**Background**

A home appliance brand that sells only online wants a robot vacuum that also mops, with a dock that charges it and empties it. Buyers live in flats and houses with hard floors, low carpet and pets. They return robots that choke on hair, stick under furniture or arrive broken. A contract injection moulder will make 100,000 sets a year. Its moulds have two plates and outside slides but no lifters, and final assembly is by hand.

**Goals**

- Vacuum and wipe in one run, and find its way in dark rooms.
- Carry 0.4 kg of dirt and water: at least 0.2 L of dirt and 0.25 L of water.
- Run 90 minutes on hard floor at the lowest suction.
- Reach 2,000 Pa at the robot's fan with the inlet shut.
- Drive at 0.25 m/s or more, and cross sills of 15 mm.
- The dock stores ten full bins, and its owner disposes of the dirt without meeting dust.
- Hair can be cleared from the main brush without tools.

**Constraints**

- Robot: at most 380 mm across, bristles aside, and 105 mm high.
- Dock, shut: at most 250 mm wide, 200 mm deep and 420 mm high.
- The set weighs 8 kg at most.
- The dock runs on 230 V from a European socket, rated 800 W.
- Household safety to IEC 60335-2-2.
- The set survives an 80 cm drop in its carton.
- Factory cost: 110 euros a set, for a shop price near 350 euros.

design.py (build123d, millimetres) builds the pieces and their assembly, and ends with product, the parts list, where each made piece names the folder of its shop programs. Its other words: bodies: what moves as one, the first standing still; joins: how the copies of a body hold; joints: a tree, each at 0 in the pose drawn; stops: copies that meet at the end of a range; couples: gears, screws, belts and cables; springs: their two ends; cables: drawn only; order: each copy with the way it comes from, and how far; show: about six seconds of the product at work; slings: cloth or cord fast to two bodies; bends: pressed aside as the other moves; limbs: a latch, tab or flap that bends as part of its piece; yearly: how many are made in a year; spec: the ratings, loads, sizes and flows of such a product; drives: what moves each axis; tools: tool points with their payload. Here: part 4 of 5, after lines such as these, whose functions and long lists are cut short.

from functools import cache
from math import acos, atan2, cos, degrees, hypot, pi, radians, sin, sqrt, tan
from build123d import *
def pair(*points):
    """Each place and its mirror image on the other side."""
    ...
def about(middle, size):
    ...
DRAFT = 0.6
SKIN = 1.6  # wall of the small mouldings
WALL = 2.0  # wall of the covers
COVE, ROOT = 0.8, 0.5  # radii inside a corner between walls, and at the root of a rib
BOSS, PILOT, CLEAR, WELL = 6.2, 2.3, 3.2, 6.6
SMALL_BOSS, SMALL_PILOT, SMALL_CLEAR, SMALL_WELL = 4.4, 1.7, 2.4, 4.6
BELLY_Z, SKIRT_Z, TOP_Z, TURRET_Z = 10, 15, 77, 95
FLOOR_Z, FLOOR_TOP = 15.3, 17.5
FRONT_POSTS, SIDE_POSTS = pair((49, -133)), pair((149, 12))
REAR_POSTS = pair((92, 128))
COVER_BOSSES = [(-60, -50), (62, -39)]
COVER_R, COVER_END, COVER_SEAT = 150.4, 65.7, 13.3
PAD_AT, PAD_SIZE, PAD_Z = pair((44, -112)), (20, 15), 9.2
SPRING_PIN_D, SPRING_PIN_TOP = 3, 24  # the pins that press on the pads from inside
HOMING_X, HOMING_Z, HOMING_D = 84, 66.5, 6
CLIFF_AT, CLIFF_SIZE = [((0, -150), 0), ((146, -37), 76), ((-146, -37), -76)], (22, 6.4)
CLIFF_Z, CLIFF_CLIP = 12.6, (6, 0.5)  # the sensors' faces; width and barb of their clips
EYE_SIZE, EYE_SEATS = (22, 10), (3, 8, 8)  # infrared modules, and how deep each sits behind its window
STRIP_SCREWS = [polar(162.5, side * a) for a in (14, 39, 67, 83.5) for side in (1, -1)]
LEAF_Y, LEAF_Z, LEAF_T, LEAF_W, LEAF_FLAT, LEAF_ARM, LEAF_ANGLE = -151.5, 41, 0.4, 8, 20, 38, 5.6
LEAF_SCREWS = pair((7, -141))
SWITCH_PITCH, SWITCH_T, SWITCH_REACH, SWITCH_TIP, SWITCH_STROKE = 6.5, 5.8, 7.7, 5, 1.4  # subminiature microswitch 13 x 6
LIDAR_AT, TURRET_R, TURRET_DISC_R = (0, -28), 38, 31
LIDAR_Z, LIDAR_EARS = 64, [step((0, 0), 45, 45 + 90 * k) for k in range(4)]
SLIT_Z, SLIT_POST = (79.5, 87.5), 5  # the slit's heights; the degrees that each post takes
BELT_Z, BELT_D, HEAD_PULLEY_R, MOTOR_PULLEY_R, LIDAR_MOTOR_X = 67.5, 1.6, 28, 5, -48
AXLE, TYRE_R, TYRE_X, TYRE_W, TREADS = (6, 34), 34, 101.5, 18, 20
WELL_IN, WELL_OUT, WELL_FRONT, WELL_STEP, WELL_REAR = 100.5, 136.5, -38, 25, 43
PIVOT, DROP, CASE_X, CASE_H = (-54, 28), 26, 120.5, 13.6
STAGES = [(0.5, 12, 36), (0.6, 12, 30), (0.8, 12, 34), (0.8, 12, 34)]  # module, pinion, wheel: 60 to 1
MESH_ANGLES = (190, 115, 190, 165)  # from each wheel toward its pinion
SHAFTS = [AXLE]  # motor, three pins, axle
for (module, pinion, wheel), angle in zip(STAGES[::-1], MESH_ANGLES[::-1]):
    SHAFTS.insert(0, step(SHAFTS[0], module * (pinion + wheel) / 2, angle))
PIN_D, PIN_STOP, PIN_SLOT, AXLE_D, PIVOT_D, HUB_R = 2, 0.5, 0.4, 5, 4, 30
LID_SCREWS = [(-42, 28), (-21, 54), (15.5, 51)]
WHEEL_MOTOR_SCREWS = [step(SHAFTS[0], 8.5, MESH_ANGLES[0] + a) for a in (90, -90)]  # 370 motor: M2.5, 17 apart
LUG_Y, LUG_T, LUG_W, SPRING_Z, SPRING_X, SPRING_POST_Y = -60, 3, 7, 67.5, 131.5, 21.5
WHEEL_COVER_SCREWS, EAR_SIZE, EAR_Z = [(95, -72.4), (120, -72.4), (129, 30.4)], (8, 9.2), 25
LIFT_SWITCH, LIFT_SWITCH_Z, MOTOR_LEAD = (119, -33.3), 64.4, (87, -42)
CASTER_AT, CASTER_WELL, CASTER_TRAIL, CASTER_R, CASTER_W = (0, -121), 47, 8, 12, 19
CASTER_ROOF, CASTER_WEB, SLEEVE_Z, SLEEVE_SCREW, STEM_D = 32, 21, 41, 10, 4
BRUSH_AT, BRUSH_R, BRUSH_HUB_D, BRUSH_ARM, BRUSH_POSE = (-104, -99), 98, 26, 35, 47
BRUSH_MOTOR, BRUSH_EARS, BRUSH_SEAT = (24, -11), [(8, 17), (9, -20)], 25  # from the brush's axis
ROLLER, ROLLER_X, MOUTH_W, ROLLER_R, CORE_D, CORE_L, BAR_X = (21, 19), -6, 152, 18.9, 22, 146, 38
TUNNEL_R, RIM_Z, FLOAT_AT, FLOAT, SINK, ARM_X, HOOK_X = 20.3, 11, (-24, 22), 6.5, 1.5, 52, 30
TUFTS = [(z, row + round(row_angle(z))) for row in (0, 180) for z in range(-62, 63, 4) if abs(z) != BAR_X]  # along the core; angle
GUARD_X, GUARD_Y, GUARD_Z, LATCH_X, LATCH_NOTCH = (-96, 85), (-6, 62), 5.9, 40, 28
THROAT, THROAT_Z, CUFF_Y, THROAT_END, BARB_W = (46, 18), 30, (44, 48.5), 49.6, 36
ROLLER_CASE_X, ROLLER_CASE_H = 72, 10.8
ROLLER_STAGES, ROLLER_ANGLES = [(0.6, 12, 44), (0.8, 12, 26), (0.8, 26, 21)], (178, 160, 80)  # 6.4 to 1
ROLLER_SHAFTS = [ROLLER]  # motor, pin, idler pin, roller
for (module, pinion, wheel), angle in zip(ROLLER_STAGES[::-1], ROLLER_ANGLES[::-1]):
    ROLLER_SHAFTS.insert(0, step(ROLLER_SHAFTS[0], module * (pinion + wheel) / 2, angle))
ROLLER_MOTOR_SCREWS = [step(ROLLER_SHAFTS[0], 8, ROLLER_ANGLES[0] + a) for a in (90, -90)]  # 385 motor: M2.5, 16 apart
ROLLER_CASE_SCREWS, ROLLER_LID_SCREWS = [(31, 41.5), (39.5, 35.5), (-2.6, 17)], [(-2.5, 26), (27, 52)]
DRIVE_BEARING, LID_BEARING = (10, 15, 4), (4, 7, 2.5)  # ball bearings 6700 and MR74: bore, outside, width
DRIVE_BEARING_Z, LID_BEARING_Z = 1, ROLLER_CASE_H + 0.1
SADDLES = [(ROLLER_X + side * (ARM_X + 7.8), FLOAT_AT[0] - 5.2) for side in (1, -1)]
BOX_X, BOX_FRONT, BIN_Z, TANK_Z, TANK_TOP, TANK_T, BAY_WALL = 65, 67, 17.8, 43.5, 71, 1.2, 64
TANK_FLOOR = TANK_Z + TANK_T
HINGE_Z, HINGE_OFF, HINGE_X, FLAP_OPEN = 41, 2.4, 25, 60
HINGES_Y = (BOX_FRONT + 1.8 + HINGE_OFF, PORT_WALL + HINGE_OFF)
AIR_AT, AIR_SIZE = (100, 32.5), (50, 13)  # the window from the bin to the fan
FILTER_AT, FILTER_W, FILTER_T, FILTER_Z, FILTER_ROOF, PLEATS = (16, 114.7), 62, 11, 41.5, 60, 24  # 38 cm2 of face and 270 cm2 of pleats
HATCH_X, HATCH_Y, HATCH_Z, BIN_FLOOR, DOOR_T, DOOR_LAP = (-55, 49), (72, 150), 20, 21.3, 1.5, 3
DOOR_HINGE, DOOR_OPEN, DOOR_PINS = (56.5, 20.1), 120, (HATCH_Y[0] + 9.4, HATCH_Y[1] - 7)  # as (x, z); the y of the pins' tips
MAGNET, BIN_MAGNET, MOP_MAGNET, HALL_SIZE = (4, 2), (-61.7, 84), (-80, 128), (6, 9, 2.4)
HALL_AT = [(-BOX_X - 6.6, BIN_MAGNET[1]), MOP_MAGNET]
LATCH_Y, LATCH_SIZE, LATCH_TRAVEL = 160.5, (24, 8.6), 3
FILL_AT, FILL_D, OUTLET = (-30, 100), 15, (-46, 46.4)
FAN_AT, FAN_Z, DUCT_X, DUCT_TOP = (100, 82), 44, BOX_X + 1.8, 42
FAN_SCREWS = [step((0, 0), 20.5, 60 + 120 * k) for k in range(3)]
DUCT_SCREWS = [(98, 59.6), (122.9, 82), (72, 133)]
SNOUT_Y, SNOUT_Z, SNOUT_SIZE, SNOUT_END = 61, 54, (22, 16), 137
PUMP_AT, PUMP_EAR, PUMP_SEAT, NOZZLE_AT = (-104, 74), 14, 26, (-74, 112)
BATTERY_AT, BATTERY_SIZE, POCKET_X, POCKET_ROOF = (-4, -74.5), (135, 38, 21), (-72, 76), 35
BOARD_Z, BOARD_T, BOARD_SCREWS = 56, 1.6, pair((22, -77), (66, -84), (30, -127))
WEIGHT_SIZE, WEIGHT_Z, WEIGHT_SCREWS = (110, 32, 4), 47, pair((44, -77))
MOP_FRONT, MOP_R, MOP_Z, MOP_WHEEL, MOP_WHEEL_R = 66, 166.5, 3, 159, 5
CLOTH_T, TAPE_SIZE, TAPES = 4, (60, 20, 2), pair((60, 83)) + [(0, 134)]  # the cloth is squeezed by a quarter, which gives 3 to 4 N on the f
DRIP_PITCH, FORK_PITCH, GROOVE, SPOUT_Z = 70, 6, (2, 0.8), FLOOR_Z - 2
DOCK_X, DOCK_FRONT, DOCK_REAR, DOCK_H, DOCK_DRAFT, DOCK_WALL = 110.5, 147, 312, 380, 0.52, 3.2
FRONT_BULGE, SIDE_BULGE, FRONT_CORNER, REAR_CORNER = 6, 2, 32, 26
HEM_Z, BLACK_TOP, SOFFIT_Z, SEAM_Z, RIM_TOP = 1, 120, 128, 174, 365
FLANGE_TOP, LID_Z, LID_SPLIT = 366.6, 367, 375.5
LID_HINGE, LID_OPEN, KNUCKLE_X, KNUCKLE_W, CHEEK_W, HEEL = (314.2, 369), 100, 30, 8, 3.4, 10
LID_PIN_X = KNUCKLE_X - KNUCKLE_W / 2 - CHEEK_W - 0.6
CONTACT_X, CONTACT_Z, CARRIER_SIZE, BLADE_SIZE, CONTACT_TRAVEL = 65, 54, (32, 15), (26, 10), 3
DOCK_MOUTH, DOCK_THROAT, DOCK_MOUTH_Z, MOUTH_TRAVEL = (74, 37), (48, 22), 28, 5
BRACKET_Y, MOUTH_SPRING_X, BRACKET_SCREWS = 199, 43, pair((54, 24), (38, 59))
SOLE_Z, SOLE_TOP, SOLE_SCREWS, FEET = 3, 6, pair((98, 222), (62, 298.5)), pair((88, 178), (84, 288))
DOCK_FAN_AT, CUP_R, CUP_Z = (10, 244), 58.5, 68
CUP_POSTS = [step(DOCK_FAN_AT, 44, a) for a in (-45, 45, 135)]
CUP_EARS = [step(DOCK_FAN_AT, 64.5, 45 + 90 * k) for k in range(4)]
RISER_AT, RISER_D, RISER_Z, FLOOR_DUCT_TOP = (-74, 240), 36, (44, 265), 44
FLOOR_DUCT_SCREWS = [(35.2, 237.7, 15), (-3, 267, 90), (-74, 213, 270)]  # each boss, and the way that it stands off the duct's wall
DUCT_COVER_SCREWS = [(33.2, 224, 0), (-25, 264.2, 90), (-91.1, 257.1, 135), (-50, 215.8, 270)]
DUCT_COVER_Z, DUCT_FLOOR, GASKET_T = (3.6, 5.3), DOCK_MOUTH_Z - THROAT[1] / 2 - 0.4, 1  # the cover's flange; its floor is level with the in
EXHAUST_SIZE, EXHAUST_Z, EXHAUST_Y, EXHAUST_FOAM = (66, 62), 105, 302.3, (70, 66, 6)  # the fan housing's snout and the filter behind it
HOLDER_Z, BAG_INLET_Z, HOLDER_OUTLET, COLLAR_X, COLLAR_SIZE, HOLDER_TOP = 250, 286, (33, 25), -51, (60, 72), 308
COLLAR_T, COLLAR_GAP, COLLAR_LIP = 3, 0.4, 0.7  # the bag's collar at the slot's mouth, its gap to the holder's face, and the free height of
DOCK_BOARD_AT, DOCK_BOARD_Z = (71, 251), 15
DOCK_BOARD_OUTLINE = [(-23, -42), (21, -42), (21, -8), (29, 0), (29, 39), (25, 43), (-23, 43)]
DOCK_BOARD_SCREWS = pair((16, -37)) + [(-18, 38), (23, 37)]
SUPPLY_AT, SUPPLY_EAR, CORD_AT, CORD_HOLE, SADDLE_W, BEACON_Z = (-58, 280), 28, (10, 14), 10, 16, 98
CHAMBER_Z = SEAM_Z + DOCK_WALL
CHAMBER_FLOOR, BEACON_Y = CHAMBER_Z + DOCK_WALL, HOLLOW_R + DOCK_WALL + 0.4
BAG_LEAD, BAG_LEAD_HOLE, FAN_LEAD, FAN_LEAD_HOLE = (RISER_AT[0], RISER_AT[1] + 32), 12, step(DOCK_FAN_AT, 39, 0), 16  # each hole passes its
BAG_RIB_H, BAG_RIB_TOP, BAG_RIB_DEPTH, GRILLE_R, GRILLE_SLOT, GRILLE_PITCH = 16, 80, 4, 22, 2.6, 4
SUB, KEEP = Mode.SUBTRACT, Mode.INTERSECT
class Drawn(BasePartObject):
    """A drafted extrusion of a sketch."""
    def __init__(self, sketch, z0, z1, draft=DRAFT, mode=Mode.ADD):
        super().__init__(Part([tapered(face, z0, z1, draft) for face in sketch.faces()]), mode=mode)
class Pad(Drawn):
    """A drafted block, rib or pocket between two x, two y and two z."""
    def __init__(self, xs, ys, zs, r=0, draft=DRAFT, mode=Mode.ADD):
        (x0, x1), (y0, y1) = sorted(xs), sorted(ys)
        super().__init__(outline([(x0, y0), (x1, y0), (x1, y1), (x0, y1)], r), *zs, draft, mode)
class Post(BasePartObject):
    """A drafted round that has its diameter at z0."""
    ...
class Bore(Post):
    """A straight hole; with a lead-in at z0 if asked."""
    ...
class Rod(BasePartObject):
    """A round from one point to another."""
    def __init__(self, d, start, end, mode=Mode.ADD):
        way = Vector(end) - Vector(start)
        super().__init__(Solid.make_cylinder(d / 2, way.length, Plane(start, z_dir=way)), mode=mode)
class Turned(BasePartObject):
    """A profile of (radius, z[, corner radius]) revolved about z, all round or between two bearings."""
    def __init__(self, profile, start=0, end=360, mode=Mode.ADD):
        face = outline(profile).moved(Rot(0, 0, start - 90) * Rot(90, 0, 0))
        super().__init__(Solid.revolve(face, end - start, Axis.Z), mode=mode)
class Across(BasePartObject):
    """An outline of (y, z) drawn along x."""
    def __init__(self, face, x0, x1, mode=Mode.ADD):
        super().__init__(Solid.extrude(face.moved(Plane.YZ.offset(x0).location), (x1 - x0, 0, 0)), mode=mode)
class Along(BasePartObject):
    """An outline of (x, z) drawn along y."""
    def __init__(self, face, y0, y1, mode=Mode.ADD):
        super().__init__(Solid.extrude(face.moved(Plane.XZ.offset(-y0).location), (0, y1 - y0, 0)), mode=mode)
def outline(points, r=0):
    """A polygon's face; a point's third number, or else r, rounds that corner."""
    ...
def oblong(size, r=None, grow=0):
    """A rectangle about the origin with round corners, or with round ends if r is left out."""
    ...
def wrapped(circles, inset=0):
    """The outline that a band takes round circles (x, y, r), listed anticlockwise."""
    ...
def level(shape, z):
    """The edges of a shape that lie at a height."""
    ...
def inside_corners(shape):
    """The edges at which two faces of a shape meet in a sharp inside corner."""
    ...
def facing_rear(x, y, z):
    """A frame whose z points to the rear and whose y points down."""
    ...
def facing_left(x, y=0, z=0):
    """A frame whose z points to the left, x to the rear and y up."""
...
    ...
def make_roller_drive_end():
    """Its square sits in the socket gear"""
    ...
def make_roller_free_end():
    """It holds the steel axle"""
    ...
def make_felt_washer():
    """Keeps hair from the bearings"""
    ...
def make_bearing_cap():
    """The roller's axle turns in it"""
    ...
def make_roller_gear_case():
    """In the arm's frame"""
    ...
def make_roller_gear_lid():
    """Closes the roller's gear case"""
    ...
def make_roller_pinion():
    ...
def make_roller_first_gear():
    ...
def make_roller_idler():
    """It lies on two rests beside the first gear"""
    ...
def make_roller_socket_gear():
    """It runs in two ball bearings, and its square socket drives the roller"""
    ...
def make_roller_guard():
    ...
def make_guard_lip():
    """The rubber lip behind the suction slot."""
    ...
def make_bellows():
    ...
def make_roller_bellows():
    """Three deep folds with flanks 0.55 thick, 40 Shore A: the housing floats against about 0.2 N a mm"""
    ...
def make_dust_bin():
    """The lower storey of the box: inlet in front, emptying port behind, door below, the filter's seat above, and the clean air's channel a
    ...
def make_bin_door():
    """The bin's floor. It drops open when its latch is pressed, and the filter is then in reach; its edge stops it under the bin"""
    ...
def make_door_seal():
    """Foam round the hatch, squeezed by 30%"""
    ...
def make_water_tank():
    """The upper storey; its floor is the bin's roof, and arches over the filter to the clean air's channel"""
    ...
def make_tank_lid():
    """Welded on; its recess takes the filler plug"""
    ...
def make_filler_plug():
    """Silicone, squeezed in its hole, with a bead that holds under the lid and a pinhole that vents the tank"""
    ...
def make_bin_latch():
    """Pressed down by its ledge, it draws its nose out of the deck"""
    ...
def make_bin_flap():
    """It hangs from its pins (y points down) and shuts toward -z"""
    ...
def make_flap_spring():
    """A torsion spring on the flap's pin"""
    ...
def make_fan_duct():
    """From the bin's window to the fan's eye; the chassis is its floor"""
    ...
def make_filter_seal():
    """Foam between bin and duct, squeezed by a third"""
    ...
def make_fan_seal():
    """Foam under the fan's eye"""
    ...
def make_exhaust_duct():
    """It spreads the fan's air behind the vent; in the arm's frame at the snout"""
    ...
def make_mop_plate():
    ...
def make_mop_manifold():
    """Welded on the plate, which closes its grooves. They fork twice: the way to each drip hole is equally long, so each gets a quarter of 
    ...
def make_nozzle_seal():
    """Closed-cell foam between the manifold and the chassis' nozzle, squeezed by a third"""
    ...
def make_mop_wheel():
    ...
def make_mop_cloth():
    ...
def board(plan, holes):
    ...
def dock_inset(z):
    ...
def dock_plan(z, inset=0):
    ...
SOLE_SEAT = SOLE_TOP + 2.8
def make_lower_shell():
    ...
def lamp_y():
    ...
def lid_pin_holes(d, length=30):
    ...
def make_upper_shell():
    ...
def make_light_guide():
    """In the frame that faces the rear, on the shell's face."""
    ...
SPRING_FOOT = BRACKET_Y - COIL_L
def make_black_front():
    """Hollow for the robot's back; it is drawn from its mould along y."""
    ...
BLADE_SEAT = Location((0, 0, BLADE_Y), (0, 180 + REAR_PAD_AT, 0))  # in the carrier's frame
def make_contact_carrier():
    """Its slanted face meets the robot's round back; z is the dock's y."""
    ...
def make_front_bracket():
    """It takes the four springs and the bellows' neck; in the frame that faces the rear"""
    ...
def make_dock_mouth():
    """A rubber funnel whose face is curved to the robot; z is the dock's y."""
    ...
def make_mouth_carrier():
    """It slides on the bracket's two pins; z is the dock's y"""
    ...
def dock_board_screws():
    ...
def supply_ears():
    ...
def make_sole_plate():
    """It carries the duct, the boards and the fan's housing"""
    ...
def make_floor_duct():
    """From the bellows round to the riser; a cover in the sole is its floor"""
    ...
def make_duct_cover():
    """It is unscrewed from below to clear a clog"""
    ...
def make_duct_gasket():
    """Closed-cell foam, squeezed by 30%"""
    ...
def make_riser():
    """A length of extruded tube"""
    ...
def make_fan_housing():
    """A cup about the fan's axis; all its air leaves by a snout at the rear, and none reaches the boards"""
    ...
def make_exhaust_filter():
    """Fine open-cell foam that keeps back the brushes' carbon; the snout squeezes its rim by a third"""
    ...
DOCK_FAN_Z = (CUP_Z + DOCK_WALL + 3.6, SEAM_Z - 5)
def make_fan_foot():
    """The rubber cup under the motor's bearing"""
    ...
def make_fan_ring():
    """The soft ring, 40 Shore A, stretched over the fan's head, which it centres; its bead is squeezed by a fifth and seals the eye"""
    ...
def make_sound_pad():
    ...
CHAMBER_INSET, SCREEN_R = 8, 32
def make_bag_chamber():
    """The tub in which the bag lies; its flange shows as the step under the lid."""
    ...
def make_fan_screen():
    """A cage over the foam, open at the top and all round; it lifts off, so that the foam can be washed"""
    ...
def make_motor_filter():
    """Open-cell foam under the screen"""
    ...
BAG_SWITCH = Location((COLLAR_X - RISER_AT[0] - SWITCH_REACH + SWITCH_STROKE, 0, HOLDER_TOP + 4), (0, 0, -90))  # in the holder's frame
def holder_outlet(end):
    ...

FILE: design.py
def make_bag_holder():
    """The riser's elbow, with rails for the bag's collar; about the riser's axis"""
    x, half = COLLAR_X - RISER_AT[0], COLLAR_SIZE[0] / 2
    with BuildPart() as holder:
        Pad((x - 2.4, x + 5.4), (-half - 2.6, half + 2.6), (HOLDER_Z, HOLDER_TOP))
        Drawn(outline([(-20.5, -20.5, 20.5), (x - 1, -20.5), (x - 1, 20.5), (-20.5, 20.5, 20.5)]), HOLDER_Z, HOLDER_TOP)
        fillet(inside_corners(holder), COVE)
        Pad((x - COLLAR_GAP, x + COLLAR_T), (-half - 0.6, half + 0.6), (HOLDER_TOP, HOLDER_Z + WALL), mode=SUB)
        Pad((x + 1, x + 8), (3 - half, half - 3), (HOLDER_TOP, HOLDER_Z + WALL), mode=SUB)
        Post(RISER_D + 0.4, HOLDER_Z, RISER_Z[1], mode=SUB)
        Post(RISER_D - 1.5, RISER_Z[1], HOLDER_TOP - WALL, mode=SUB)
        fillet(level(inside_corners(holder), HOLDER_TOP - WALL), COVE)
        for side in (1, -1):  # cored corners
            corner = outline([(u, side * v) for u, v in ((11.5, 18.4), (11.5, 16.4), (15, 13.4), (18.4, 8), (x - 2.2, 8), (x - 2.2, 18.4))])
            Drawn(corner, HOLDER_Z, BAG_INLET_Z - HOLDER_OUTLET[1] / 2 - WALL, mode=SUB)
            Drawn(corner, HOLDER_TOP, BAG_INLET_Z + HOLDER_OUTLET[1] / 2 + WALL, mode=SUB)
        add(holder_outlet(x + 1), mode=SUB)
        switch_seat(BAG_SWITCH, -4)
    return holder.part


NECK_INSET = 3
LID_LIP_INSET, LID_LIP_Z, LID_LIP_LEAD = CHAMBER_INSET + DOCK_WALL + 0.3, 363, 8  # the lip's root, its edge, and the degrees of its lead-in


LID_STUD = (0, (DOCK_FRONT + DOCK_REAR) / 2)  # where the lid's base is gated


def make_lid_base():
    """The lid's hollow neck, with the seat of the seal and two knuckles."""
    (y, z), flare, floor = LID_HINGE, 371.5, LID_Z + SKIN
    slope = degrees(atan2(NECK_INSET - 0.3, LID_SPLIT - flare))
    with BuildPart() as lid:
        Drawn(dock_plan(RIM_TOP, 0.3), LID_SPLIT, flare, slope)
        Drawn(dock_plan(RIM_TOP, NECK_INSET), flare, LID_Z, 1)
        # each knuckle has a heel that meets the shell when the lid stands open
        heel = (DOCK_REAR - 0.16 - y - HEEL * cos(radians(LID_OPEN))) / sin(radians(LID_OPEN))
        knuckle = [(-7, LID_Z - z), (-3.4, LID_Z - z), (-1.6, -3.4), (1.4, -3.4), (3.6, -1.6), (HEEL, heel), (HEEL, 1.6), (2, 3.8), (-2.9, 4.2), (-2.9, LID_SPLIT - z), (-7, LID_SPLIT - z)]
        for side in (1, -1):
            Across(outline([(y + u, z + v) for u, v in knuckle]), *about(side * KNUCKLE_X, KNUCKLE_W))
        add(lid_pin_holes(3.2), mode=SUB)
        Drawn(dock_plan(RIM_TOP, 4.7), LID_Z, floor, 0, SUB)
        Drawn(dock_plan(RIM_TOP, LID_LIP_INSET), floor, LID_LIP_Z, LID_LIP_LEAD)  # a lip enters the chamber and props its rim against the suction
        Drawn(dock_plan(RIM_TOP, LID_LIP_INSET + WALL), LID_LIP_Z, floor, mode=SUB)
        Drawn(dock_plan(RIM_TOP, 2.8), LID_SPLIT, flare + 0.5, slope, SUB)
        Drawn(dock_plan(RIM_TOP, 5.2), flare + 0.5, floor + 2.6, 0, SUB)
        Drawn(dock_plan(RIM_TOP, 1.7) - dock_plan(RIM_TOP, 2.8), LID_SPLIT, LID_SPLIT + 1.2, 0)  # the tongue that locates the top
        for x in (-60, 0, 60):  # ribs against the suction
            Pad(about(x, 1.4), (DOCK_FRONT + 12, DOCK_REAR - 12), (floor + 2.6, DOCK_H - 3))
        for x, _ in pair(*[(x, 0) for x in about(KNUCKLE_X, KNUCKLE_W - 2)]):  # ribs that lead the knuckles' load into the floor
            Pad(about(x, 1.8), (DOCK_REAR - 40, DOCK_REAR - 2.6), (floor + 2.6, LID_SPLIT))
        with Locations(LID_STUD):
            Post(3.4, floor + 2.6, DOCK_H - 3)
    return lid.part


def make_lid_top():
    with BuildPart() as top:
        Drawn(dock_plan(RIM_TOP, -0.8), LID_SPLIT, DOCK_H, 3)
        fillet(top.faces().sort_by(Axis.Z)[-1].edges(), 1.8)
        Drawn(dock_plan(RIM_TOP, 1.5), LID_SPLIT, DOCK_H - 3, 3, SUB)
        with Locations(LID_STUD):  # room for the vestige of the base's sprue
            Post(8, DOCK_H - 3, DOCK_H - 2.4, 60, SUB)
    return top.part


def make_lid_seal():
    """Soft foam, squeezed by a third once the fan draws the lid down"""
    with BuildPart() as seal:
        Drawn(dock_plan(RIM_TOP, 5) - dock_plan(RIM_TOP, 10), 0, 3, 0)
    return seal.part


def make_dock_board():
    return board(outline(DOCK_BOARD_OUTLINE), DOCK_BOARD_SCREWS)


# ---------------------------------------------------------------- bought parts, by their outer sizes


@cache
def make_screw(d, length, head, high, pointed=True):
    """A pan head screw with a cross recess."""
    tip = [(0.1 * d, -length), (d / 2, 0.8 * d - length)] if pointed else [(0.38 * d, -length), (d / 2, 0.3 - length)]
    with BuildPart() as screw:
        Turned([(0, -length), *tip, (d / 2, 0), (head / 2, 0), (head / 2, high, high / 2), (0, high)])
        with PolarLocations(0, 2, angular_range=180):
            Pad(about(0, 0.95 * d), about(0, 0.22 * d), (high, high * 0.35), draft=0, mode=SUB)
    return screw.part


def make_bush():
    return coil(9, 1.98, 8)


def bearing_ring(sizes, outer):
    bore, outside, width = sizes
    race = bore + (outside - bore) / 3
    return coil(outside, (outside - race) / 2 - 0.05, width) if outer else coil(race, (race - bore) / 2, width)


def make_drive_bearing():
    return bearing_ring(DRIVE_BEARING, True)


def make_drive_bearing_ring():
    return bearing_ring(DRIVE_BEARING, False)


def make_lid_bearing():
    return bearing_ring(LID_BEARING, True)


def make_lid_bearing_ring():
    return bearing_ring(LID_BEARING, False)


def make_clip():
    with BuildPart() as clip:
        Post(7, 0, 0.6, 0)
        Bore(3.2, 0, 0.6)
        Drawn(outline([(0, -1.35), (1, -1.35), (4, -2.4), (4, 2.4), (1, 1.35), (0, 1.35)]), 0, 0.6, 0, SUB)
    return clip.part


def motor_case(d, length, boss, pitch, shaft, encoder):
    """A can with its magnets; the front lies on z = 0"""
    with BuildPart() as case:
        Turned([(0, 0), (d / 2, 0, 1), (d / 2, -length, 0.5), (0, -length)])
        Post(boss, 0, 1.5, 0)
        if encoder:  # Hall board
            Post(d - 2, -length, -length - 2.4, 0)
        else:
            with Locations(*pair((9, 0))):
                Pad((-0.25, 0.25), (-1.2, 1.2), (-length, -length - 4), draft=0)
        Bore(d - 8, -4.5, 4 - length)
        Bore(shaft + 0.06, 2, -length - 3)
        with Locations(*pair((pitch / 2, 0))):
            Bore(2.5, 0, -3.4)
    return case.part


def motor_rotor(d, length, shaft, reach, encoder):
    with BuildPart() as rotor:
        Post(shaft, reach, -length - (5.5 if encoder else 0), 0)
        Post(d - 8.8, -4.7, 4.2 - length, 0)
        if encoder:  # magnet disc
            Post(14, -length - 3.2, -length - 5.5, 0)
    return rotor.part


def make_wheel_motor():
    return motor_case(24.4, 30.8, 6.5, 17, 2, True)


def make_wheel_rotor():
    return motor_rotor(24.4, 30.8, 2, 5.5, True)


def make_roller_motor():
    return motor_case(27.7, 37.8, 10, 16, 2.3, False)


def make_roller_rotor():
    return motor_rotor(27.7, 37.8, 2.3, 5.8, False)


def make_brush_gearmotor():
    """A flat gear case with an upright motor, about the brush's axis"""
    with BuildPart() as unit:
        Drawn(wrapped([(0, 0, 13.5), (*BRUSH_MOTOR, 12.6)]), FLOOR_TOP + 0.5, BRUSH_SEAT + 4, 0)
        for x, y in BRUSH_EARS:
            Drawn(wrapped([(x, y, 3.2), (x / 2 + 4, y / 2, 3.2)]), BRUSH_SEAT, BRUSH_SEAT + WALL, 0)
        with Locations(*BRUSH_EARS):
            Bore(SMALL_CLEAR, BRUSH_SEAT, BRUSH_SEAT + WALL)
            Bore(5.4, FLOOR_TOP, BRUSH_SEAT)
            Bore(5, BRUSH_SEAT + WALL, BRUSH_SEAT + 5)
        with Locations(BRUSH_MOTOR):
            Post(24.4, BRUSH_SEAT + 4, BRUSH_SEAT + 26, 0)
        Post(12, FLOOR_TOP + 0.5, FLOOR_Z, 0)
        Bore(6.6, FLOOR_Z, FLOOR_TOP + 3)
        Bore(20, FLOOR_TOP + 3, BRUSH_SEAT + 2)
    return unit.part


def make_brush_shaft():
    with BuildPart() as shaft:
        Post(19.4, FLOOR_TOP + 3.1, BRUSH_SEAT + 1.9, 0)
        Post(6.5, FLOOR_TOP + 3.1, 14, 0)
        Pad(about(0, BRUSH_SHAFT), about(0, BRUSH_SHAFT), (14, BRUSH_BARB_Z), draft=0)
        Across(outline(pair((BRUSH_SHAFT / 2 - 0.3, ARM_Z + 0.5))[::-1] + pair((BRUSH_SHAFT / 2 + 0.4, BRUSH_BARB_Z))), *about(0, BRUSH_SHAFT))
    return shaft.part


def make_lidar_base():
    """Plate, bearing, coil housing and motor"""
    with BuildPart() as base:
        Drawn(wrapped([(0, 0, 36), (LIDAR_MOTOR_X, 0, 13)]), LIDAR_Z - WALL, LIDAR_Z, 0)
        with PolarLocations(0, 4, 45):
            Pad((30, 49.5), (-4.5, 4.5), (LIDAR_Z - WALL, LIDAR_Z), 0, 0)
        Post(60, LIDAR_Z - WALL, LIDAR_Z - 11, 0)
        Bore(25.1, LIDAR_Z, LIDAR_Z - 4)
        Bore(30, LIDAR_Z - 4, LIDAR_Z - 8)
        with Locations(*LIDAR_EARS):
            Bore(CLEAR, LIDAR_Z - WALL, LIDAR_Z)
        with Locations((LIDAR_MOTOR_X, 0)):
            Post(24.4, LIDAR_Z - WALL, LIDAR_Z - 14.5, 0)
            Bore(2.06, LIDAR_Z, LIDAR_Z - 3)
            Bore(16, LIDAR_Z - 3, LIDAR_Z - 12)
    return base.part


def make_lidar_head():
    top, eye = TURRET_Z - 4.5, sum(SLIT_Z) / 2
    with BuildPart() as head:
        Turned([(0, LIDAR_Z - 7.9), (14.5, LIDAR_Z - 7.9), (14.5, LIDAR_Z - 4.1), (12.5, LIDAR_Z - 4.1), (12.5, LIDAR_Z + 1), (HEAD_PULLEY_R, LIDAR_Z + 1), (HEAD_PULLEY_R, BELT_Z + 2.5), (31, BELT_Z + 3.5), (31, top, 1.5), (0, top)])
        for x, d in ((-11, 5), (11, 7)):  # laser and lens
            Rod(d, (x, 24, eye), (x, 33, eye), SUB)
    return head.part


def make_lidar_pulley():
    with BuildPart() as pulley:
        r = MOTOR_PULLEY_R
        Turned([(0, LIDAR_Z - 11.9), (7.5, LIDAR_Z - 11.9), (7.5, LIDAR_Z - 3.1), (1, LIDAR_Z - 3.1), (1, BELT_Z - 2), (r + 1, BELT_Z - 2), (r + 1, BELT_Z - 1), (r, BELT_Z - 1), (r, BELT_Z + 1), (r + 1, BELT_Z + 1), (r + 1, BELT_Z + 2), (0, BELT_Z + 2)])
    return pulley.part


def make_lidar_belt():
    wheels = [(0, 0, HEAD_PULLEY_R), (LIDAR_MOTOR_X, 0, MOTOR_PULLEY_R)]
    with BuildPart() as belt:
        Drawn(wrapped(wheels, -BELT_D) - wrapped(wheels), *about(BELT_Z, BELT_D), 0)
    return belt.part


def make_blower():
    """Scroll, snout, motor and driver, about the fan's axis"""
    top, y, end = FAN_Z + 20, SNOUT_Y - FAN_AT[1], SNOUT_END - FAN_AT[0]
    with BuildPart() as fan:
        Turned([(0, FAN_Z), (33, FAN_Z, 3), (33, top, 3), (16, top), (16, top + 5, 1), (0, top + 5)])
        with Locations(facing_left(0, y, SNOUT_Z)):
            Drawn(oblong(SNOUT_SIZE, 2, -0.1), 0, end, 0)
            Drawn(oblong(SNOUT_SIZE, 2, -1.4), 0, end, 0, SUB)
        Turned([(0, FAN_Z + 1.4), (17, FAN_Z + 1.4), (17, FAN_Z + 4.5), (31.6, FAN_Z + 4.5), (31.6, top - 1.4), (0, top - 1.4)], mode=SUB)
        Bore(26, FAN_Z, FAN_Z + 2)
        Bore(3.06, top - 2, top + 1)
        Bore(26, top + 1, top + 4)
        with Locations(*FAN_SCREWS):
            Post(5.6, FAN_Z, DUCT_TOP, 0)
            Bore(3, DUCT_TOP, DUCT_TOP + 5.5)
    return fan.part


def make_impeller():
    top = FAN_Z + 18
    with BuildPart() as wheel:
        Turned([(0, top - 7), (3, top - 7), (8, top - 1.2), (26, top - 1.2), (26, top), (1.5, top), (1.5, top + 3.1), (12.5, top + 3.1), (12.5, top + 5.9), (0, top + 5.9)])
        with PolarLocations(0, 9):
            Drawn(outline([(11, 0), (24, 8), (23.6, 8.8), (10.7, 0.8)]), top - 1.2, FAN_Z + 6, 0)
    return wheel.part


def make_pump():
    """Motor and diaphragm head with two barbs, lying along y"""
    z = PUMP_SEAT + 2
    with BuildPart() as pump:
        Rod(15.5, (0, -24, z), (0, 0, z))
        Pad((-9, 9), (-4, 14), about(z, 18), 2, 0)
        Pad(about(0, 2 * PUMP_EAR + 7), (-3.5, 3.5), (PUMP_SEAT, PUMP_SEAT + WALL), 3.4, 0)
        with Locations(*pair((PUMP_EAR, 0))):
            Bore(CLEAR, PUMP_SEAT, PUMP_SEAT + WALL)
        for x in (-4, 4):
            Rod(2.6, (x, 14, z + 4), (x, 20, z + 4))
    return pump.part


def make_check_valve():
    """A soft socket for the tank's spout, with a barb in front; z to the rear from the bay's wall"""
    with BuildPart() as valve:
        Turned([(0.8, -14), (1.7, -14), (1.7, -8), (4.5, -8), (4.5, 0), (3.6, 0), (3.6, 2.2), (4.5, 2.2), (4.5, 2.9), (2.9, 2.9), (2.4, 2.2), (2.4, -3.5), (0.8, -3.5)])
    return valve.part


def make_outlet_valve():
    """It keeps the water in while the tank is out, and opens to the pump's suction"""
    return coil(3.2, 0.8, 4)


def make_filter():
    """Pleats in a soft frame with a flange, a bead and a pull tab; z = 0 on its seat"""
    size, low, half = (FILTER_W, FILTER_W), -1.5, FILTER_W / 2 - 1.2
    high, seat = low + FILTER_T, TANK_Z - FILTER_Z
    with BuildPart() as cartridge:
        Drawn(oblong(size, 2, -0.05), 0, high, 0)
        Drawn(oblong(size, 2, 1.5), low, 0, 0)
        Drawn(oblong(size, 2, 0.4), seat, seat + 1.5, 16)
        Drawn(oblong(size, 2, -1.5), low, high, 0, SUB)
        folds = [(half * k / PLEATS, low + 0.2 + (FILTER_T - 1.4) * (k % 2)) for k in range(-PLEATS, PLEATS + 1)]
        Along(outline(folds + [(x, z + 1) for x, z in folds[::-1]]), -half, half)
        Pad((-half - 2.4, -half - 0.8), about(0, 16), (low, low - 9), draft=0)
    return cartridge.part


def box_unit(size, r=0.5):
    with BuildPart() as unit:
        Drawn(oblong(size[:2], r), 0, size[2], 0)
    return unit.part


def make_battery():
    """Four 18650 cells, two by two, shrink-wrapped with their protection board; the lead plugs into its end"""
    with BuildPart() as pack:
        Across(oblong(BATTERY_SIZE[1:], 9), *about(0, BATTERY_SIZE[0]))
        Pad((BATTERY_SIZE[0] / 2, BATTERY_SIZE[0] / 2 + 7), (-4.5, 6.5), (0, 8), draft=0)
    return pack.part


def make_cliff_sensor():
    half, (wide, barb) = CLIFF_SIZE[1] / 2, CLIFF_CLIP
    with BuildPart() as sensor:
        Drawn(oblong(CLIFF_SIZE, grow=-0.05), CLIFF_Z, FLOOR_TOP + 4, 0)
        Pad(about(0, CLIFF_SIZE[0] + 3), (-2, 2), (FLOOR_TOP, FLOOR_TOP + 1.2), draft=0)
        for side in (1, -1):  # clips
            Across(outline([(side * (half - 0.2), FLOOR_Z), (side * (half + barb), FLOOR_Z), (side * (half - 0.2), FLOOR_Z - 2.5)]), *about(0, wide))
        for x in (-5, 5):  # lenses of sender and receiver
            with Locations((x, 0)):
                Drawn(oblong((9, 4.4)), CLIFF_Z, CLIFF_Z + 0.8, 0, SUB)
    return sensor.part


def make_spring_pin():
    """Barrel, flange and solder tail; the plunger stands on the pad, pressed in by 1.5 of its 3 mm"""
    r = SPRING_PIN_D / 2
    with BuildPart() as pin:
        Turned([(0, PAD_Z), (0.9, PAD_Z, 0.5), (0.9, FLOOR_Z - 3), (r, FLOOR_Z - 3), (r, FLOOR_Z - 0.8), (r + 0.7, FLOOR_Z - 0.8), (r + 0.7, FLOOR_Z), (r, FLOOR_Z), (r, SPRING_PIN_TOP - 3), (0.9, SPRING_PIN_TOP - 2.5), (0.9, SPRING_PIN_TOP), (0, SPRING_PIN_TOP)])
    return pin.part


def make_hall_sensor():
    return box_unit(HALL_SIZE)


def make_magnet():
    with BuildPart() as magnet:
        Post(MAGNET[0], 0, MAGNET[1], 0)
        chamfer(magnet.edges().filter_by(GeomType.CIRCLE), 0.2)
    return magnet.part


def make_infrared_module():
    return box_unit((*EYE_SIZE, 4))


def make_homing_receiver():
    with BuildPart() as eye:
        Turned([(0, 0), (HOMING_D / 2, 0, 0.5), (HOMING_D / 2, -7), (0, -7)])
    return eye.part


def make_microswitch():
    with BuildPart() as case:
        Pad((-6.4, 6.4), (-1.5, 5), (0, SWITCH_T), draft=0)
        Pad((-6.4, -4.6), (5, 5.6), (0.9, SWITCH_T - 0.9), draft=0)
        with Locations((-5.08, 0), (0, 0), (5.08, 0)):
            Pad((-0.45, 0.45), (-5, -1.5), about(SWITCH_T / 2, 0.5), draft=0)
        with Locations(*pair((SWITCH_PITCH / 2, 0))):
            Bore(2.1, 0, SWITCH_T)
    return case.part


def switch_lever(reach):
    with BuildPart() as lever:
        Drawn(outline([(-4.6, 5.2), (SWITCH_TIP + 0.2, reach - 0.3), (SWITCH_TIP + 0.15, reach), (-4.6, 5.5)]), *about(SWITCH_T / 2, 3.2), 0)
    return lever.part


def make_switch_lever():
    return switch_lever(SWITCH_REACH)


def make_bag_switch_lever():
    """The same lever, as the bag's collar holds it in"""
    return switch_lever(SWITCH_REACH - SWITCH_STROKE + 0.3)


def make_main_switch():
    with BuildPart() as switch:
        Pad((-8, 8), (-4, 4), (0, 13), draft=0)
        Pad((-4, 0), (-9, -4), (6.5, 10.5), 0.5, 0)
    return switch.part


def make_speaker():
    with BuildPart() as speaker:
        Turned([(0, 1), (5, 1), (12, 2.5), (14, 2.5), (14, -2.5), (0, -2.5)])
    return speaker.part


def make_hook_tape():
    return box_unit(TAPE_SIZE, 2)  # both sides, closed


def make_dock_fan():
    """Fan head on a universal motor"""
    z0, z1 = DOCK_FAN_Z
    with BuildPart() as fan:
        Turned([(0, z0), (15, z0), (15, z0 + 8), (37, z0 + 10, 3), (37, z1 - 32), (53, z1 - 32, 3), (53, z1), (0, z1)])
        Turned([(0, z1 - 24), (51.5, z1 - 24), (51.5, z1 - 1.2), (19, z1 - 1.2), (19, z1), (0, z1)], mode=SUB)
        Bore(8.06, z0 + 2, z1)
        Bore(39, z0 + 14, z1 - 34)
        with PolarLocations(45, 8):
            Bore(10, z1 - 33, z1 - 23)
    return fan.part


def make_dock_rotor():
    z0, z1 = DOCK_FAN_Z
    with BuildPart() as rotor:
        Turned([(0, z0 + 2.2), (4, z0 + 2.2), (4, z0 + 14.2), (11, z0 + 14.2), (11, z0 + 26), (19, z0 + 26), (19, z1 - 34.2), (4, z1 - 34.2), (4, z1 - 16), (46, z1 - 16), (46, z1 - 15), (6, z1 - 15), (6, z1 - 9), (0, z1 - 9)])
        with PolarLocations(0, 9):
            Drawn(outline([(18, 0), (41, 18), (40.5, 18.7), (17.6, 0.8)]), z1 - 15, z1 - 4, 0)
    return rotor.part


def make_power_supply():
    with BuildPart() as supply:
        Pad((-24, 24), (-14.5, 14.5), (0, 24), 2, 0)
        Pad(about(0, 2 * SUPPLY_EAR + 7), (-4, 4), (0, SKIN), 3.4, 0)
        with Locations(*pair((SUPPLY_EAR, 0))):
            Bore(CLEAR, 0, SKIN)
    return supply.part


def make_beacon():
    return box_unit((*EYE_SIZE, 4))


def make_lamp():
    return box_unit((12.04, 4, 2.6))


def make_dust_bag():
    """A fleece bag that fills the chamber round the riser; its collar is a wedge that fits the holder's draft, with a sealing lip, and a bevel that pushes the switch aside"""
    (wide, high), (x, y), foot = COLLAR_SIZE, (COLLAR_X, RISER_AT[1]), HOLDER_Z + WALL
    bottom, top, lean = CHAMBER_FLOOR + BAG_RIB_H, RIM_TOP - 3, tan(radians(DRAFT))

    def taper(z):
        return (HOLDER_TOP - z) * lean

    def fleece(inset):
        with BuildSketch(mode=Mode.PRIVATE) as plan:
            add(dock_plan(bottom, CHAMBER_INSET + DOCK_WALL + BAG_RIB_DEPTH + 0.2 + inset))
            add(outline([(-DOCK_X, y - 36 - inset, 0), (x + 7 + inset, y - 36 - inset, 2 + inset), (x + 7 + inset, y + 36 + inset, 2 + inset), (-DOCK_X, y + 36 + inset, 0)]), mode=SUB)
        return plan.sketch

    with BuildPart() as bag:
        Drawn(fleece(0), bottom, top, 0)
        with BuildSketch(Plane.XZ.offset(-y)):
            back = [(x + COLLAR_T - taper(z), z) for z in (foot, foot + high)]
            add(outline([(x + 1.8, foot), *back, (x, foot + high), (x, HOLDER_TOP), (x + taper(foot + 5), foot + 5)]))
        extrude(amount=wide / 2, both=True)
        with BuildSketch(Plane((x + taper(BAG_INLET_Z), y, BAG_INLET_Z), z_dir=(1, 0, lean))):
            Circle(21)
            Circle(19.5, mode=SUB)
        extrude(amount=COLLAR_LIP, both=True)
        Rod(42, (x + 2, y, BAG_INLET_Z), (x + 8, y, BAG_INLET_Z))
        Drawn(fleece(1), bottom + 1, top - 1, 0, SUB)
        Rod(32, (x - 1, y, BAG_INLET_Z), (x + 10, y, BAG_INLET_Z), SUB)
    return bag.part


def make_cord_grip():
    """Moulded on the cord, with a flange on each side of the wall; z = 0 on the wall's outside"""
    r, inside = CORD_HOLE / 2, -DOCK_WALL - 0.2
    with BuildPart() as grip:
        Turned([(2.9, 4), (r + 2, 4, 1), (r + 2, 0), (r, 0), (r, inside), (r + 2, inside), (r + 2, inside - 2), (r - 0.6, -7.8), (2.9, -7.8)])
    return grip.part


def grommet(hole, bore):
    """Slit, so that it goes round a lead that has its plug; z = 0 on the wall's far side"""
    r, top = hole / 2, DOCK_WALL
    with BuildPart() as ring:
        Turned([(bore / 2, -2), (r - 0.5, -2), (r + 1, 0), (r, 0), (r, top), (r + 2, top), (r + 2, top + 1.5, 0.7), (bore / 2, top + 1.5)])
    return ring.part


def make_fan_grommet():
    return grommet(FAN_LEAD_HOLE, 4.4)


def make_bag_grommet():
    return grommet(BAG_LEAD_HOLE, 2.4)


def make_mains_plug():
    """Contour plug CEE 7/17 lying on the floor"""
    with BuildPart() as plug:
        Rod(36, (0, 0, 18), (17, 0, 18))
        Rod(18, (17, 0, 18), (44, 0, 18))
        for y in (-9.5, 9.5):
            Rod(4.8, (0, y, 18), (-19, y, 18))
    return plug.part


def make_foot():
    with BuildPart() as foot:
        Post(10, 0, -3, 15)
    return foot.part


# ---------------------------------------------------------------- where the copies stand

SIDES = (1, -1)
OVER = Rot(180, 0, 0)


def phases(stages, angles, last):
    """The turn of each shaft at which all teeth mesh, from the motor to the output."""
    turns = [last]
    for (_, pinion, wheel), angle in zip(stages[::-1], angles[::-1]):
        turns.insert(0, angle + 180 + 180 / pinion - (turns[0] - angle) * wheel / pinion)
    return turns


WHEEL_TURNS, ROLLER_TURNS = phases(STAGES, MESH_ANGLES, 0), phases(ROLLER_STAGES, ROLLER_ANGLES, 90)


def on_arm(side, place, out=0, turn=0):
    return facing_left(side * (CASE_X + out), *place) * Rot(0, 0, turn) * (OVER if side < 0 else Location())


def on_roller_case(place, out=0, turn=0):
    return facing_left(ROLLER_CASE_X + out, *place) * Rot(0, 0, turn)


def on_roller(along):
    return facing_left(ROLLER_X + along, *ROLLER) * Rot(0, 0, ROLLER_TURNS[-1])


def from_above(points, z):
    return [Pos(x, y, z) for x, y in points]


def from_below(points, z):
    return [Pos(x, y, z) * OVER for x, y, *_ in points]


def switch_places():
    lift = [Pos(*LIFT_SWITCH, LIFT_SWITCH_Z + SWITCH_T) * OVER, Pos(-LIFT_SWITCH[0], LIFT_SWITCH[1], LIFT_SWITCH_Z) * Rot(0, 0, 180)]
    return lift + bump_switch_places() + [Pos(*RISER_AT) * BAG_SWITCH]


def carrier_places():
    return [facing_rear(side * CONTACT_X, 0, CONTACT_Z) * Rot(0, 0, 90 - 90 * side) for side in SIDES]


def pad_place(side):
    z, y = (CUP_Z + SEAM_Z) / 2, (DOCK_FRONT + FRONT_BULGE + DOCK_REAR - SIDE_BULGE) / 2
    return Location((side * (DOCK_X - dock_inset(z) - DOCK_WALL), y, z), (0, -side * (90 - DOCK_DRAFT), 0)) * Rot(0, 0, 90)


def exhaust_place():
    return Location((DOCK_FAN_AT[0], DOCK_REAR - dock_inset(EXHAUST_Z) - DOCK_WALL, EXHAUST_Z), (90 - DOCK_DRAFT, 0, 0))

# Each size of screw: what it is bought as, its sizes, and its places by what it holds
SCREWS = {
    "Long screw": ("TAPPING 2.9x13", (2.9, 13, 5.5, 2.4), {
        "frame": from_below(FRONT_POSTS + SIDE_POSTS, COVER_SEAT),
        "chamber": from_above(CUP_EARS, CHAMBER_FLOOR),
        "weight": from_above(WEIGHT_SCREWS, WEIGHT_Z + WEIGHT_SIZE[2]),
        "bracket foot": [facing_rear(x, BRACKET_Y + 4.6, z) for x, z in BRACKET_SCREWS[:2]]}),
    "Screw": ("TAPPING 2.9x9.5", (2.9, 9.5, 5.5, 2.4), {
        "wheel covers": from_above(pair(*WHEEL_COVER_SCREWS), EAR_Z + WALL),
        "duct": from_below(DUCT_SCREWS, FLOOR_Z),
        "frame rear": from_below(REAR_POSTS, FLOOR_Z),
        "cover": from_below(COVER_BOSSES, COVER_SEAT),
        "board": from_above(BOARD_SCREWS, BOARD_Z + BOARD_T),
        "lidar": from_below(lidar_ears(), LIDAR_Z - WALL),
        "pump": from_above(pump_ears(), PUMP_SEAT + WALL),
        "shell": from_below(SOLE_SCREWS, SOLE_SEAT - WALL),
        "floor duct": from_below(FLOOR_DUCT_SCREWS, SOLE_SEAT - WALL),
        "duct cover": from_below(DUCT_COVER_SCREWS, DUCT_COVER_Z[0]),
        "fan housing": from_above(CUP_POSTS, CUP_Z + DOCK_WALL),
        "dock board": from_above(dock_board_screws(), DOCK_BOARD_Z + BOARD_T),
        "supply": from_above(supply_ears(), DOCK_BOARD_Z + SKIN),
        "bracket": [facing_rear(x, BRACKET_Y + 2.2, z) for x, z in BRACKET_SCREWS[2:]]}),
    "Small screw": ("TAPPING 2.2x6.5", (2.2, 6.5, 4.2, 1.8), {
        "left lid": [on_arm(1, p, CASE_H + SKIN - 2) for p in LID_SCREWS],
        "right lid": [on_arm(-1, p, CASE_H + SKIN - 2) for p in LID_SCREWS],
        "roller case": [on_roller_case(p, SKIN) for p in ROLLER_CASE_SCREWS],
        "roller lid": [on_roller_case(p, ROLLER_CASE_H + SKIN) for p in ROLLER_LID_SCREWS],
        "strip": from_below(STRIP_SCREWS, SKIRT_Z - 1.2),
        "sleeve": from_above(pair((SLEEVE_SCREW, CASTER_AT[1])), SLEEVE_Z + WALL),
        "leaf": from_above(LEAF_SCREWS, LEAF_Z + LEAF_T),
        "brush": from_above(brush_ears(), BRUSH_SEAT + WALL)}),
    "Switch screw": ("TAPPING 2x10", (2, 10, 3.8, 1.6), {
        f"switch {k + 1}": [Pos(*(place * Pos(-SWITCH_PITCH / 2, 0, SWITCH_T / 2)).position + Vector(0, 0, SWITCH_T / 2))] for k, place in enumerate(switch_places())}),
    "Motor screw": ("ISO7045 M2.5x4", (2.5, 4, 5, 2.1, False), {  # these and the fan's screws have a locking patch
        "left motor": [on_arm(1, p, SKIN) for p in WHEEL_MOTOR_SCREWS],
        "right motor": [on_arm(-1, p, SKIN) for p in WHEEL_MOTOR_SCREWS],
        "roller motor": [on_roller_case(p, SKIN) for p in ROLLER_MOTOR_SCREWS]}),
    "Fan screw": ("ISO7045 M3x6", (3, 6, 5.6, 2.4, False), {
        "fan": from_below([(FAN_AT[0] + x, FAN_AT[1] + y) for x, y in FAN_SCREWS], DUCT_TOP - WALL)}),
    "Washer screw": ("washer-head tapping screw ST2.9 x 6.5, head 11", (2.9, 6.5, 11, 1.6), {
        "saddles": from_above(SADDLES, FLOAT_AT[1] + 2.15)}),
}


def screws_of(name):
    _, sizes, uses = SCREWS[name]
    return [place * make_screw(*sizes) for places in uses.values() for place in places]


def copies(places, piece):
    return [place * piece for place in places]


if __name__ == "__main__":
    lidar, fan, dock_fan, caster = Pos(*LIDAR_AT), Pos(*FAN_AT), Pos(*DOCK_FAN_AT), Pos(*CASTER_AT)
    brush = Pos(*BRUSH_AT) * Rot(0, 0, BRUSH_POSE)
    windows = window_places()
    flaps = [facing_rear(0, y, HINGE_Z) for y in HINGES_Y]
    wheels = [on_arm(side, AXLE, TYRE_X - CASE_X) for side in SIDES]
    shafts = [[on_arm(side, place, 0, turn) for side in SIDES] for place, turn in zip(SHAFTS, WHEEL_TURNS)]
    roller_shafts = [on_roller_case(place, 0, turn) for place, turn in zip(ROLLER_SHAFTS, ROLLER_TURNS)]
    roller_ends = [on_roller(CORE_L / 2), on_roller(-CORE_L / 2) * OVER]
    mouth, lamp = facing_rear(0, 0, DOCK_MOUTH_Z), facing_rear(0, lamp_y(), SEAM_Z)
    assembly = Compound(children=[
        Location() * make_sole_plate(),  # Sole plate-1
        Location() * make_lower_shell(),  # Lower shell-1
        Location() * make_upper_shell(),  # Upper shell-1
        Location() * make_black_front(),  # Black front-1
        Location() * make_bag_chamber(),  # Bag chamber-1
        Location() * make_lid_base(),  # Lid base-1
        Location() * make_lid_top(),  # Lid top-1
        Pos(0, 0, LID_Z + SKIN - 3) * make_lid_seal(),  # Lid seal-1
        *copies([facing_left(side * LID_PIN_X, *LID_HINGE) * (OVER if side < 0 else Location()) for side in SIDES], make_lid_pin()),  # Lid pin
        lamp * make_light_guide(),  # Light guide-1
        lamp * Pos(0, -2.4, 3) * make_lamp(),  # Lamp-1
        facing_rear(0, BRACKET_Y, 0) * make_front_bracket(),  # Front bracket-1
        facing_rear(0, BEACON_Y, BEACON_Z) * make_beacon(),  # Beacon-1
        *copies(carrier_places(), make_contact_carrier()),  # Contact carrier
        *copies([place * BLADE_SEAT for place in carrier_places()], make_dock_contact()),  # Dock contact
        mouth * make_dock_mouth(),  # Dock mouth-1
        mouth * make_mouth_carrier(),  # Mouth carrier-1
        *copies([facing_rear(x, SPRING_FOOT, z) for x, z in pair((CONTACT_X - 9, CONTACT_Z), (MOUTH_SPRING_X, DOCK_MOUTH_Z))] + [Pos(0, LATCH_Y, TANK_FLOOR)], make_return_spring()),  # Return spring
        facing_rear(0, BRACKET_Y - 17, DOCK_MOUTH_Z) * make_bellows(),  # Bellows-1
        Location() * make_floor_duct(),  # Floor duct-1
        Location() * make_duct_cover(),  # Duct cover-1
        Pos(0, 0, DUCT_COVER_Z[1]) * make_duct_gasket(),  # Duct gasket-1
        Pos(*RISER_AT, RISER_Z[0]) * make_riser(),  # Riser-1
        Pos(*RISER_AT) * make_bag_holder(),  # Bag holder-1
        Location() * make_dust_bag(),  # Dust bag-1
        dock_fan * make_fan_housing(),  # Fan housing-1
        exhaust_place() * make_exhaust_filter(),  # Exhaust filter-1
        Pos(*FAN_LEAD, CUP_Z + DOCK_WALL) * OVER * make_fan_grommet(),  # Fan grommet-1
        Pos(*BAG_LEAD, CHAMBER_Z) * make_bag_grommet(),  # Bag grommet-1
        dock_fan * Pos(0, 0, CUP_Z + DOCK_WALL) * make_fan_foot(),  # Fan foot-1
        dock_fan * Pos(0, 0, DOCK_FAN_Z[1]) * make_fan_ring(),  # Fan ring-1
        dock_fan * make_dock_fan(),  # Dock fan-1
        dock_fan * make_dock_rotor(),  # Dock fan rotor-1
        dock_fan * Pos(0, 0, CHAMBER_FLOOR) * make_fan_screen(),  # Fan screen-1
        dock_fan * Pos(0, 0, CHAMBER_FLOOR) * make_motor_filter(),  # Motor filter-1
        *copies([pad_place(side) for side in SIDES], make_sound_pad()),  # Sound pad
        Pos(*DOCK_BOARD_AT, DOCK_BOARD_Z) * make_dock_board(),  # Dock board-1
        Pos(*SUPPLY_AT, DOCK_BOARD_Z) * make_power_supply(),  # Power supply-1
        facing_rear(CORD_AT[0], DOCK_REAR - dock_inset(CORD_AT[1]) + 0.05, CORD_AT[1]) * make_cord_grip(),  # Cord grip-1
        Pos(-70, DOCK_REAR + 32, 0) * make_mains_plug(),  # Mains plug-1
        *copies(from_above(FEET, SOLE_Z), make_foot()),  # Foot
        Location() * make_chassis(),  # Chassis-1
        Location() * make_bottom_cover(),  # Bottom cover-1
        Location() * make_upper_frame(),  # Upper frame-1
        Location() * make_top_disc(),  # Top disc-1
        Location() * make_button_strip(),  # Button strip-1
        lidar * make_turret_cap(),  # Turret cap-1
        lidar * Pos(0, 0, TURRET_Z - SKIN) * make_turret_disc(),  # Turret disc-1
        lidar * make_lidar_base(),  # Lidar base-1
        lidar * make_lidar_head(),  # Lidar head-1
        lidar * Pos(LIDAR_MOTOR_X, 0) * make_lidar_pulley(),  # Lidar pulley-1
        lidar * make_lidar_belt(),  # Lidar belt-1
        flap_place() * make_side_flap(),  # Side flap-1
        *copies(from_below(PAD_AT, PAD_Z), make_charging_pad()),  # Charging pad
        *copies(from_above(PAD_AT, 0), make_spring_pin()),  # Spring pin
        *copies(rear_pad_places(), make_rear_contact()),  # Rear contact
        *copies(homing_places(), make_homing_receiver()),  # Homing receiver
        *copies(cliff_places(), make_cliff_sensor()),  # Cliff sensor
        *copies(from_above(HALL_AT, FLOOR_TOP), make_hall_sensor()),  # Hall sensor
        *copies([Pos(*BIN_MAGNET, BIN_Z + 0.1), Pos(*MOP_MAGNET, FLOOR_Z - 0.4 - MAGNET[1])], make_magnet()),  # Magnet
        Location() * make_bumper(),  # Bumper-1
        Location() * make_lower_strip(),  # Lower strip-1
        Location() * make_rub_rail(),  # Rub rail-1
        windows[0] * make_front_window(),  # Front window-1
        windows[1] * make_left_window(),  # Left window-1
        windows[2] * make_right_window(),  # Right window-1
        *copies([place * Pos(0, 0, -seat) * OVER for place, seat in zip(windows, EYE_SEATS)], make_infrared_module()),  # Infrared module
        Pos(0, LEAF_Y, LEAF_Z) * make_bumper_spring(),  # Bumper spring-1
        *copies(switch_places(), make_microswitch()),  # Microswitch
        *copies(switch_places()[:4], make_switch_lever()),  # Switch lever
        switch_places()[4] * make_bag_switch_lever(),  # Bag switch lever-1
        Location() * make_left_wheel_cover(),  # Left wheel cover-1
        Location() * make_right_wheel_cover(),  # Right wheel cover-1
        facing_left(CASE_X) * make_left_gear_case(),  # Left gear case-1
        facing_left(-CASE_X) * make_right_gear_case(),  # Right gear case-1
        facing_left(CASE_X) * make_left_gear_lid(),  # Left gear lid-1
        facing_left(-CASE_X) * make_right_gear_lid(),  # Right gear lid-1
        *copies([on_arm(side, SHAFTS[0], 0, MESH_ANGLES[0] + 90) for side in SIDES], make_wheel_motor()),  # Wheel motor
        *copies(shafts[0], make_wheel_rotor()),  # Wheel rotor
        *copies(shafts[0], make_wheel_pinion()),  # Wheel pinion
        *copies(shafts[1], make_first_gear()),  # First gear
        *copies(shafts[2], make_second_gear()),  # Second gear
        *copies(shafts[3], make_third_gear()),  # Third gear
        *copies(shafts[4], make_axle_gear()),  # Axle gear
        *copies(shafts[4], make_wheel_axle()),  # Wheel axle
        *copies([on_arm(side, place, PIN_STOP) for side in SIDES for place in SHAFTS[1:4]], make_dowel(PIN_D, 14)),  # Gear pin
        *copies([on_arm(side, AXLE, -6) for side in SIDES], make_bush()),  # Axle bush
        *copies([on_arm(side, PIVOT, WELL_OUT + 2 - CASE_X - 60) for side in SIDES], make_pivot_pin()),  # Pivot pin
        *copies(wheels, make_wheel_hub()),  # Wheel hub
        *copies(wheels, make_tyre()),  # Tyre
        *copies([facing_rear(side * SPRING_X, SPRING_START, SPRING_Z) for side in SIDES], make_wheel_spring()),  # Wheel spring
        caster * make_caster_body(),  # Caster body-1
        caster * make_caster_stem(),  # Caster stem-1
        caster * make_caster_sleeve(),  # Caster sleeve-1
        caster * Pos(0, 0, CLIP_Z + 0.02) * make_clip(),  # Caster clip-1
        caster * facing_left(0, CASTER_TRAIL, CASTER_R) * make_caster_roller(),  # Caster roller-1
        caster * facing_left(-14, CASTER_TRAIL, CASTER_R) * make_caster_axle(),  # Caster axle-1
        Pos(*BRUSH_AT) * make_brush_gearmotor(),  # Brush gearmotor-1
        brush * make_brush_shaft(),  # Brush shaft-1
        brush * make_brush_hub(),  # Brush hub-1
        *copies([brush * Rot(0, 0, 120 * k) for k in range(3)], make_brush_tuft()),  # Brush tuft
        Location() * make_roller_housing(),  # Roller housing-1
        facing_rear(0, CUFF_Y[0], THROAT_Z) * make_roller_bellows(),  # Roller bellows-1
        Location() * make_roller_guard(),  # Roller guard-1
        Pos(ROLLER_X, 37, GUARD_Z - 1.4) * make_guard_lip(),  # Guard lip-1
        on_roller(0) * make_roller_core(),  # Roller core-1
        *copies([on_roller(z) * Rot(0, 0, a) * Rot(0, 90, 0) for z, a in TUFTS], make_roller_tuft()),  # Roller tuft
        roller_ends[0] * make_roller_drive_end(),  # Roller drive end-1
        roller_ends[1] * make_roller_free_end(),  # Roller free end-1
        roller_ends[1] * Pos(0, 0, -5.5) * make_roller_axle(),  # Roller axle-1
        *copies([place * Pos(0, 0, SKIN) for place in roller_ends], make_felt_washer()),  # Felt washer
        facing_left(TUNNEL_X[0], *ROLLER) * OVER * make_bearing_cap(),  # Bearing cap-1
        on_roller_case((0, 0)) * make_roller_gear_case(),  # Roller gear case-1
        on_roller_case((0, 0)) * make_roller_gear_lid(),  # Roller gear lid-1
        on_roller_case(ROLLER_SHAFTS[0], 0, ROLLER_ANGLES[0] + 90) * make_roller_motor(),  # Roller motor-1
        roller_shafts[0] * make_roller_rotor(),  # Roller rotor-1
        roller_shafts[0] * make_roller_pinion(),  # Roller pinion-1
        roller_shafts[1] * make_roller_first_gear(),  # Roller first gear-1
        roller_shafts[2] * make_roller_idler(),  # Roller idler-1
        roller_shafts[3] * make_roller_socket_gear(),  # Roller socket gear-1
        on_roller_case(ROLLER, DRIVE_BEARING_Z) * make_drive_bearing(),  # Drive bearing-1
        on_roller_case(ROLLER, DRIVE_BEARING_Z) * make_drive_bearing_ring(),  # Drive bearing ring-1
        on_roller_case(ROLLER, LID_BEARING_Z) * make_lid_bearing(),  # Lid bearing-1
        on_roller_case(ROLLER, LID_BEARING_Z) * make_lid_bearing_ring(),  # Lid bearing ring-1
        *copies([place * Pos(0, 0, PIN_STOP) for place in roller_shafts[1:3]], make_dowel(PIN_D, 12)),  # Roller gear pin
        Location() * make_dust_bin(),  # Dust bin-1
        Location() * make_bin_door(),  # Bin door-1
        Pos(0, 0, BIN_Z + DOOR_T) * make_door_seal(),  # Door seal-1
        *copies([facing_rear(DOOR_HINGE[0], y, DOOR_HINGE[1]) * turn for y, turn in zip(DOOR_PINS, (OVER, Location()))], make_door_pin()),  # Door pin
        Location() * make_water_tank(),  # Water tank-1
        Location() * make_tank_lid(),  # Tank lid-1
        Pos(*FILL_AT, TANK_TOP + TANK_T - 2) * make_filler_plug(),  # Filler plug-1
        facing_rear(OUTLET[0], BOX_FRONT - 6, OUTLET[1]) * make_outlet_valve(),  # Outlet valve-1
        Pos(0, LATCH_Y) * make_bin_latch(),  # Bin latch-1
        *copies(flaps, make_bin_flap()),  # Bin flap
        *copies(flaps, make_flap_spring()),  # Flap spring
        Pos(*FILTER_AT, FILTER_Z) * make_filter(),  # Filter-1
        facing_left(DUCT_X - 2.9, *AIR_AT) * make_filter_seal(),  # Filter seal-1
        Location() * make_fan_duct(),  # Fan duct-1
        fan * Pos(0, 0, DUCT_TOP) * make_fan_seal(),  # Fan seal-1
        fan * make_blower(),  # Blower-1
        fan * make_impeller(),  # Impeller-1
        facing_left(SNOUT_END, SNOUT_Y, SNOUT_Z) * make_exhaust_duct(),  # Exhaust duct-1
        Pos(*PUMP_AT) * make_pump(),  # Pump-1
        facing_rear(OUTLET[0], BAY_WALL, OUTLET[1]) * make_check_valve(),  # Check valve-1
        Location() * make_mop_plate(),  # Mop plate-1
        Location() * make_mop_manifold(),  # Mop manifold-1
        Pos(*NOZZLE_AT, SPOUT_Z) * make_nozzle_seal(),  # Nozzle seal-1
        Location() * make_mop_cloth(),  # Mop cloth-1
        *copies(from_above(TAPES, MOP_Z), make_hook_tape()),  # Hook tape
        facing_left(0, MOP_WHEEL, MOP_WHEEL_R) * make_mop_wheel(),  # Mop wheel-1
        facing_left(-7, MOP_WHEEL, MOP_WHEEL_R) * make_mop_wheel_axle(),  # Mop wheel axle-1
